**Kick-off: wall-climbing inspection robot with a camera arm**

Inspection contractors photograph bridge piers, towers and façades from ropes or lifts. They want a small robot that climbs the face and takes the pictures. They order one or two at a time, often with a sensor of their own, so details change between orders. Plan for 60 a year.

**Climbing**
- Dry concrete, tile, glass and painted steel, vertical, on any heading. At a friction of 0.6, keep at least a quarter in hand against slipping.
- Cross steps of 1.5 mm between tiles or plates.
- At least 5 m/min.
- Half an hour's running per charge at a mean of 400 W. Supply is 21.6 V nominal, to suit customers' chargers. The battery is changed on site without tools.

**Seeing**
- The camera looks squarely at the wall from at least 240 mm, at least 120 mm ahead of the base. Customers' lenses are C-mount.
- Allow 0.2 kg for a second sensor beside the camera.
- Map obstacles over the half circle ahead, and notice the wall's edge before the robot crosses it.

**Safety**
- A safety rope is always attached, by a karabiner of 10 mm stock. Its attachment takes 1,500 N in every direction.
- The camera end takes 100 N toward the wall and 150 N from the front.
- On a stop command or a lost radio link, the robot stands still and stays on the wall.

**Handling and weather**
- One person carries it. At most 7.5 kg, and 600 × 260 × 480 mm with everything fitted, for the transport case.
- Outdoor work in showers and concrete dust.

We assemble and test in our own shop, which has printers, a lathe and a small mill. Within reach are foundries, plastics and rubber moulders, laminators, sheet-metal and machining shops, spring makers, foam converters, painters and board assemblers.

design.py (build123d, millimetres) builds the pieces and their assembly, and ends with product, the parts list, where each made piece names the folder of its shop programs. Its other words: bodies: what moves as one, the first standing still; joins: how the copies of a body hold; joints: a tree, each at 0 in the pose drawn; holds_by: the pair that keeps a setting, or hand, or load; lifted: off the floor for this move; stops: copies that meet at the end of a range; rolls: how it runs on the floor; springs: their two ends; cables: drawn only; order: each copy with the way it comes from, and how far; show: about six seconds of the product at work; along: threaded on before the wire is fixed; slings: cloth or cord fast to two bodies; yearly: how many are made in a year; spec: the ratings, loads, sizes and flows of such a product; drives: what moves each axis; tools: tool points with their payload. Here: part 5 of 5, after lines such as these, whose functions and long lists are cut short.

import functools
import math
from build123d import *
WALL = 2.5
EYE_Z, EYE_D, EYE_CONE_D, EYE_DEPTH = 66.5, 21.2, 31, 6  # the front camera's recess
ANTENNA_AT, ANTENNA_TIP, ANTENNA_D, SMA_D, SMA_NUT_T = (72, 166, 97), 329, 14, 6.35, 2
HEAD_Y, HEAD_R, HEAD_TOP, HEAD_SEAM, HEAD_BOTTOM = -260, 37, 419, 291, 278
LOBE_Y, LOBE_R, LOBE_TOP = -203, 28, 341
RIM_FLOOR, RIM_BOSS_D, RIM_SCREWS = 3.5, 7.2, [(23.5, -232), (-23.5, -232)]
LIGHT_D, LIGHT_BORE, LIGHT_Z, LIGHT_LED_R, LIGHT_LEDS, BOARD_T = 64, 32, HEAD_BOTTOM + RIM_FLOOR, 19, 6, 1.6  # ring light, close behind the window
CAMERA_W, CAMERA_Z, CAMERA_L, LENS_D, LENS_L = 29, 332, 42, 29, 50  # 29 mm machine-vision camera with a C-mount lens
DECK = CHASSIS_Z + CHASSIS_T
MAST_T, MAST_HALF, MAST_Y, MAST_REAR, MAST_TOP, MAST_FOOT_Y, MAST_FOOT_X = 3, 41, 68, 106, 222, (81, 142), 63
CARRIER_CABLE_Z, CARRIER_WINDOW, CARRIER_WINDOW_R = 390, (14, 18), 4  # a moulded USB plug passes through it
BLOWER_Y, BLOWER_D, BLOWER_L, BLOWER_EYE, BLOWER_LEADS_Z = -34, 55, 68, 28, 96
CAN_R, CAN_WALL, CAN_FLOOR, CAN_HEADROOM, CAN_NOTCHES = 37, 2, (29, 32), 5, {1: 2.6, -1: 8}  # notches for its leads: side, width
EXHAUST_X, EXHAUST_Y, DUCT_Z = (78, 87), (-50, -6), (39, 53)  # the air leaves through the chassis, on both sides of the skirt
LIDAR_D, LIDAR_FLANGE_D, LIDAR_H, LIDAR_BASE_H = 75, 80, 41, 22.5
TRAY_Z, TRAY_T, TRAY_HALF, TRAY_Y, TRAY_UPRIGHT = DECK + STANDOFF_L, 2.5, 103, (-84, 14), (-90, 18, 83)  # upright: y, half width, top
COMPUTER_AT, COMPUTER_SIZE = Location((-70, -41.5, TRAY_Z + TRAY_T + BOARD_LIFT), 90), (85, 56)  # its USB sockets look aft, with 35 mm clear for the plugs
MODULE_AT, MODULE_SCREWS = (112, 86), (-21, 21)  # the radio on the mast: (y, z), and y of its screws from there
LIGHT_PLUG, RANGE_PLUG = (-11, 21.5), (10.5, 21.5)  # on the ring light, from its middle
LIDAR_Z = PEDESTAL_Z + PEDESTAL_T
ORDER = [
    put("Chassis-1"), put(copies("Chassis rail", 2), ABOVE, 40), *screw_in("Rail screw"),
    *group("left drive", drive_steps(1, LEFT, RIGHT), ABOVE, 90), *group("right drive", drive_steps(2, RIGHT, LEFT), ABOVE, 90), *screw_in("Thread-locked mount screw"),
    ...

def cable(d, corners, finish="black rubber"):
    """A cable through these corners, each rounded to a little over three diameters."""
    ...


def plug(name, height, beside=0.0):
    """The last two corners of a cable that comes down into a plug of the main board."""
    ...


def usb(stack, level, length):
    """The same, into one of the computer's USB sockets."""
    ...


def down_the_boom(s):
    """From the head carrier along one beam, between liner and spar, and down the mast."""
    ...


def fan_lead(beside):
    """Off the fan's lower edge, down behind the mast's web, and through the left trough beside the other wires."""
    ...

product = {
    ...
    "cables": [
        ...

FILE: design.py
        *[cable(1.2, fan_lead(beside), finish) for beside, finish in ((-1, "red rubber"), (1, "black rubber"))],
        cable(4, [*plug("computer", 97)[::-1], (30, -78, 97), (-62, -78, 97), (-94.5, -56, 94), (COMPUTER_AT * Pos(-14.5, 24.5, 10)).position]),
        cable(3, [(-LIDAR_FLANGE_D / 2, 0, LIDAR_Z + 3), (-58, 0, LIDAR_Z + 1), (-80, 34, 100), *usb(1, 1, 33)]),
        cable(2.5, [(0, TRAY_UPRIGHT[0] - 7, EYE_Z + 15), (0, TRAY_UPRIGHT[0] - 7, 91), (-80, -66, 90), (-101, 28, 88), *usb(1, 0, 30)]),
        cable(4.5, [(0, HEAD_Y, CAMERA_Z + CAMERA_L), (0, HEAD_Y, CARRIER_CABLE_Z + 2), (0, -231, CARRIER_CABLE_Z + 2), *down_the_boom(-1), *usb(0, 1, 35)]),

        cable(3, [(-LIGHT_PLUG[0], HEAD_Y + LIGHT_PLUG[1], LIGHT_Z + BOARD_T), (-LIGHT_PLUG[0], HEAD_Y + LIGHT_PLUG[1], 312), (24, HEAD_Y, 340), (24, HEAD_Y, CARRIER_CABLE_Z - 4),
                  (4.2, HEAD_Y, CARRIER_CABLE_Z - 4), (4.2, -232, CARRIER_CABLE_Z - 4), *down_the_boom(1),
                  (60, -20, 109), *plug("head", 104)]),
        cable(3, [(0, LOBE_Y, HEAD_BOTTOM + RIM_FLOOR + 34), (0, LOBE_Y, 328), (-RANGE_PLUG[0], HEAD_Y + RANGE_PLUG[1], 326), (-RANGE_PLUG[0], HEAD_Y + RANGE_PLUG[1], LIGHT_Z + BOARD_T)]),
        cable(3, [(-MAST_HALF - 6, MODULE_AT[0] - 17, MODULE_AT[1] + 7), (-MAST_HALF - 6, 80, MODULE_AT[1] + 7), (-71, 66, 80), *usb(0, 0, 35)]),
        cable(1.8, [(-MAST_HALF - 6, MODULE_AT[0] + 17, MODULE_AT[1] + 9), (-MAST_HALF - 6, 140, MODULE_AT[1] + 9), (-MAST_HALF - 6, 140, 115), (58, 140, 115), (62, 150, 76),
                    (ANTENNA_AT[0], ANTENNA_AT[1], 74), Vector(ANTENNA_AT) - (0, 0, WALL + 8)]),
    ],
    "order": ORDER,
    "show": [
        {"move": {"impeller": 1440, "bay fan": 720, "lidar": 360}, "seconds": 1, "steady": True},
        {"move": {"roll": 60, "castor": 180, "impeller": 2880, "bay fan": 1440, "lidar": 720}, "seconds": 1, "steady": True},
        {"light": True, "seconds": 0.5},
        {"move": {"roll": 330, "impeller": 7200, "bay fan": 3600, "lidar": 1800}, "seconds": 2, "steady": True},
        {"move": {"roll": 0, "castor": 0, "impeller": 10800, "bay fan": 5400, "lidar": 2880}, "seconds": 2.5, "steady": True},
    ],
    # Through its filter the blower keeps 20 kPa against 80 mm2 of leak, 12 kPa against 210 mm2 and 8 kPa against 320 mm2, down to 18 V.
    # Its speed follows the pressure sensors to hold 20 kPa, and never falls under what cools it; on glass the relief valve lets that air in.
    "spec": {
        "grams": 6600,
        "volts": 21.6, "watts": 400, "run_hours": 0.5, "use": "outdoor",
        "loads": [*[{"on": "Rope eye-1", "newtons": 1500, "way": way} for way in ([0, 1, 0], [1, 0, 0], [0, 0, 1])],
                  {"on": "Head barrel-1", "newtons": 100, "way": [0, 0, -1]}, {"on": "Head barrel-1", "newtons": 150, "way": [0, 1, 0], "at": [0, HEAD_Y - HEAD_R, HEAD_SEAM + 2]}],
        "flows": [{"of": "air", "bar": 0.2, "in": [0, BLOWER_Y, CAN_FLOOR[0] - 1], "out": [sum(EXHAUST_X) / 2, sum(EXHAUST_Y) / 2, DECK + 2], "bore": 6}],
    },
}
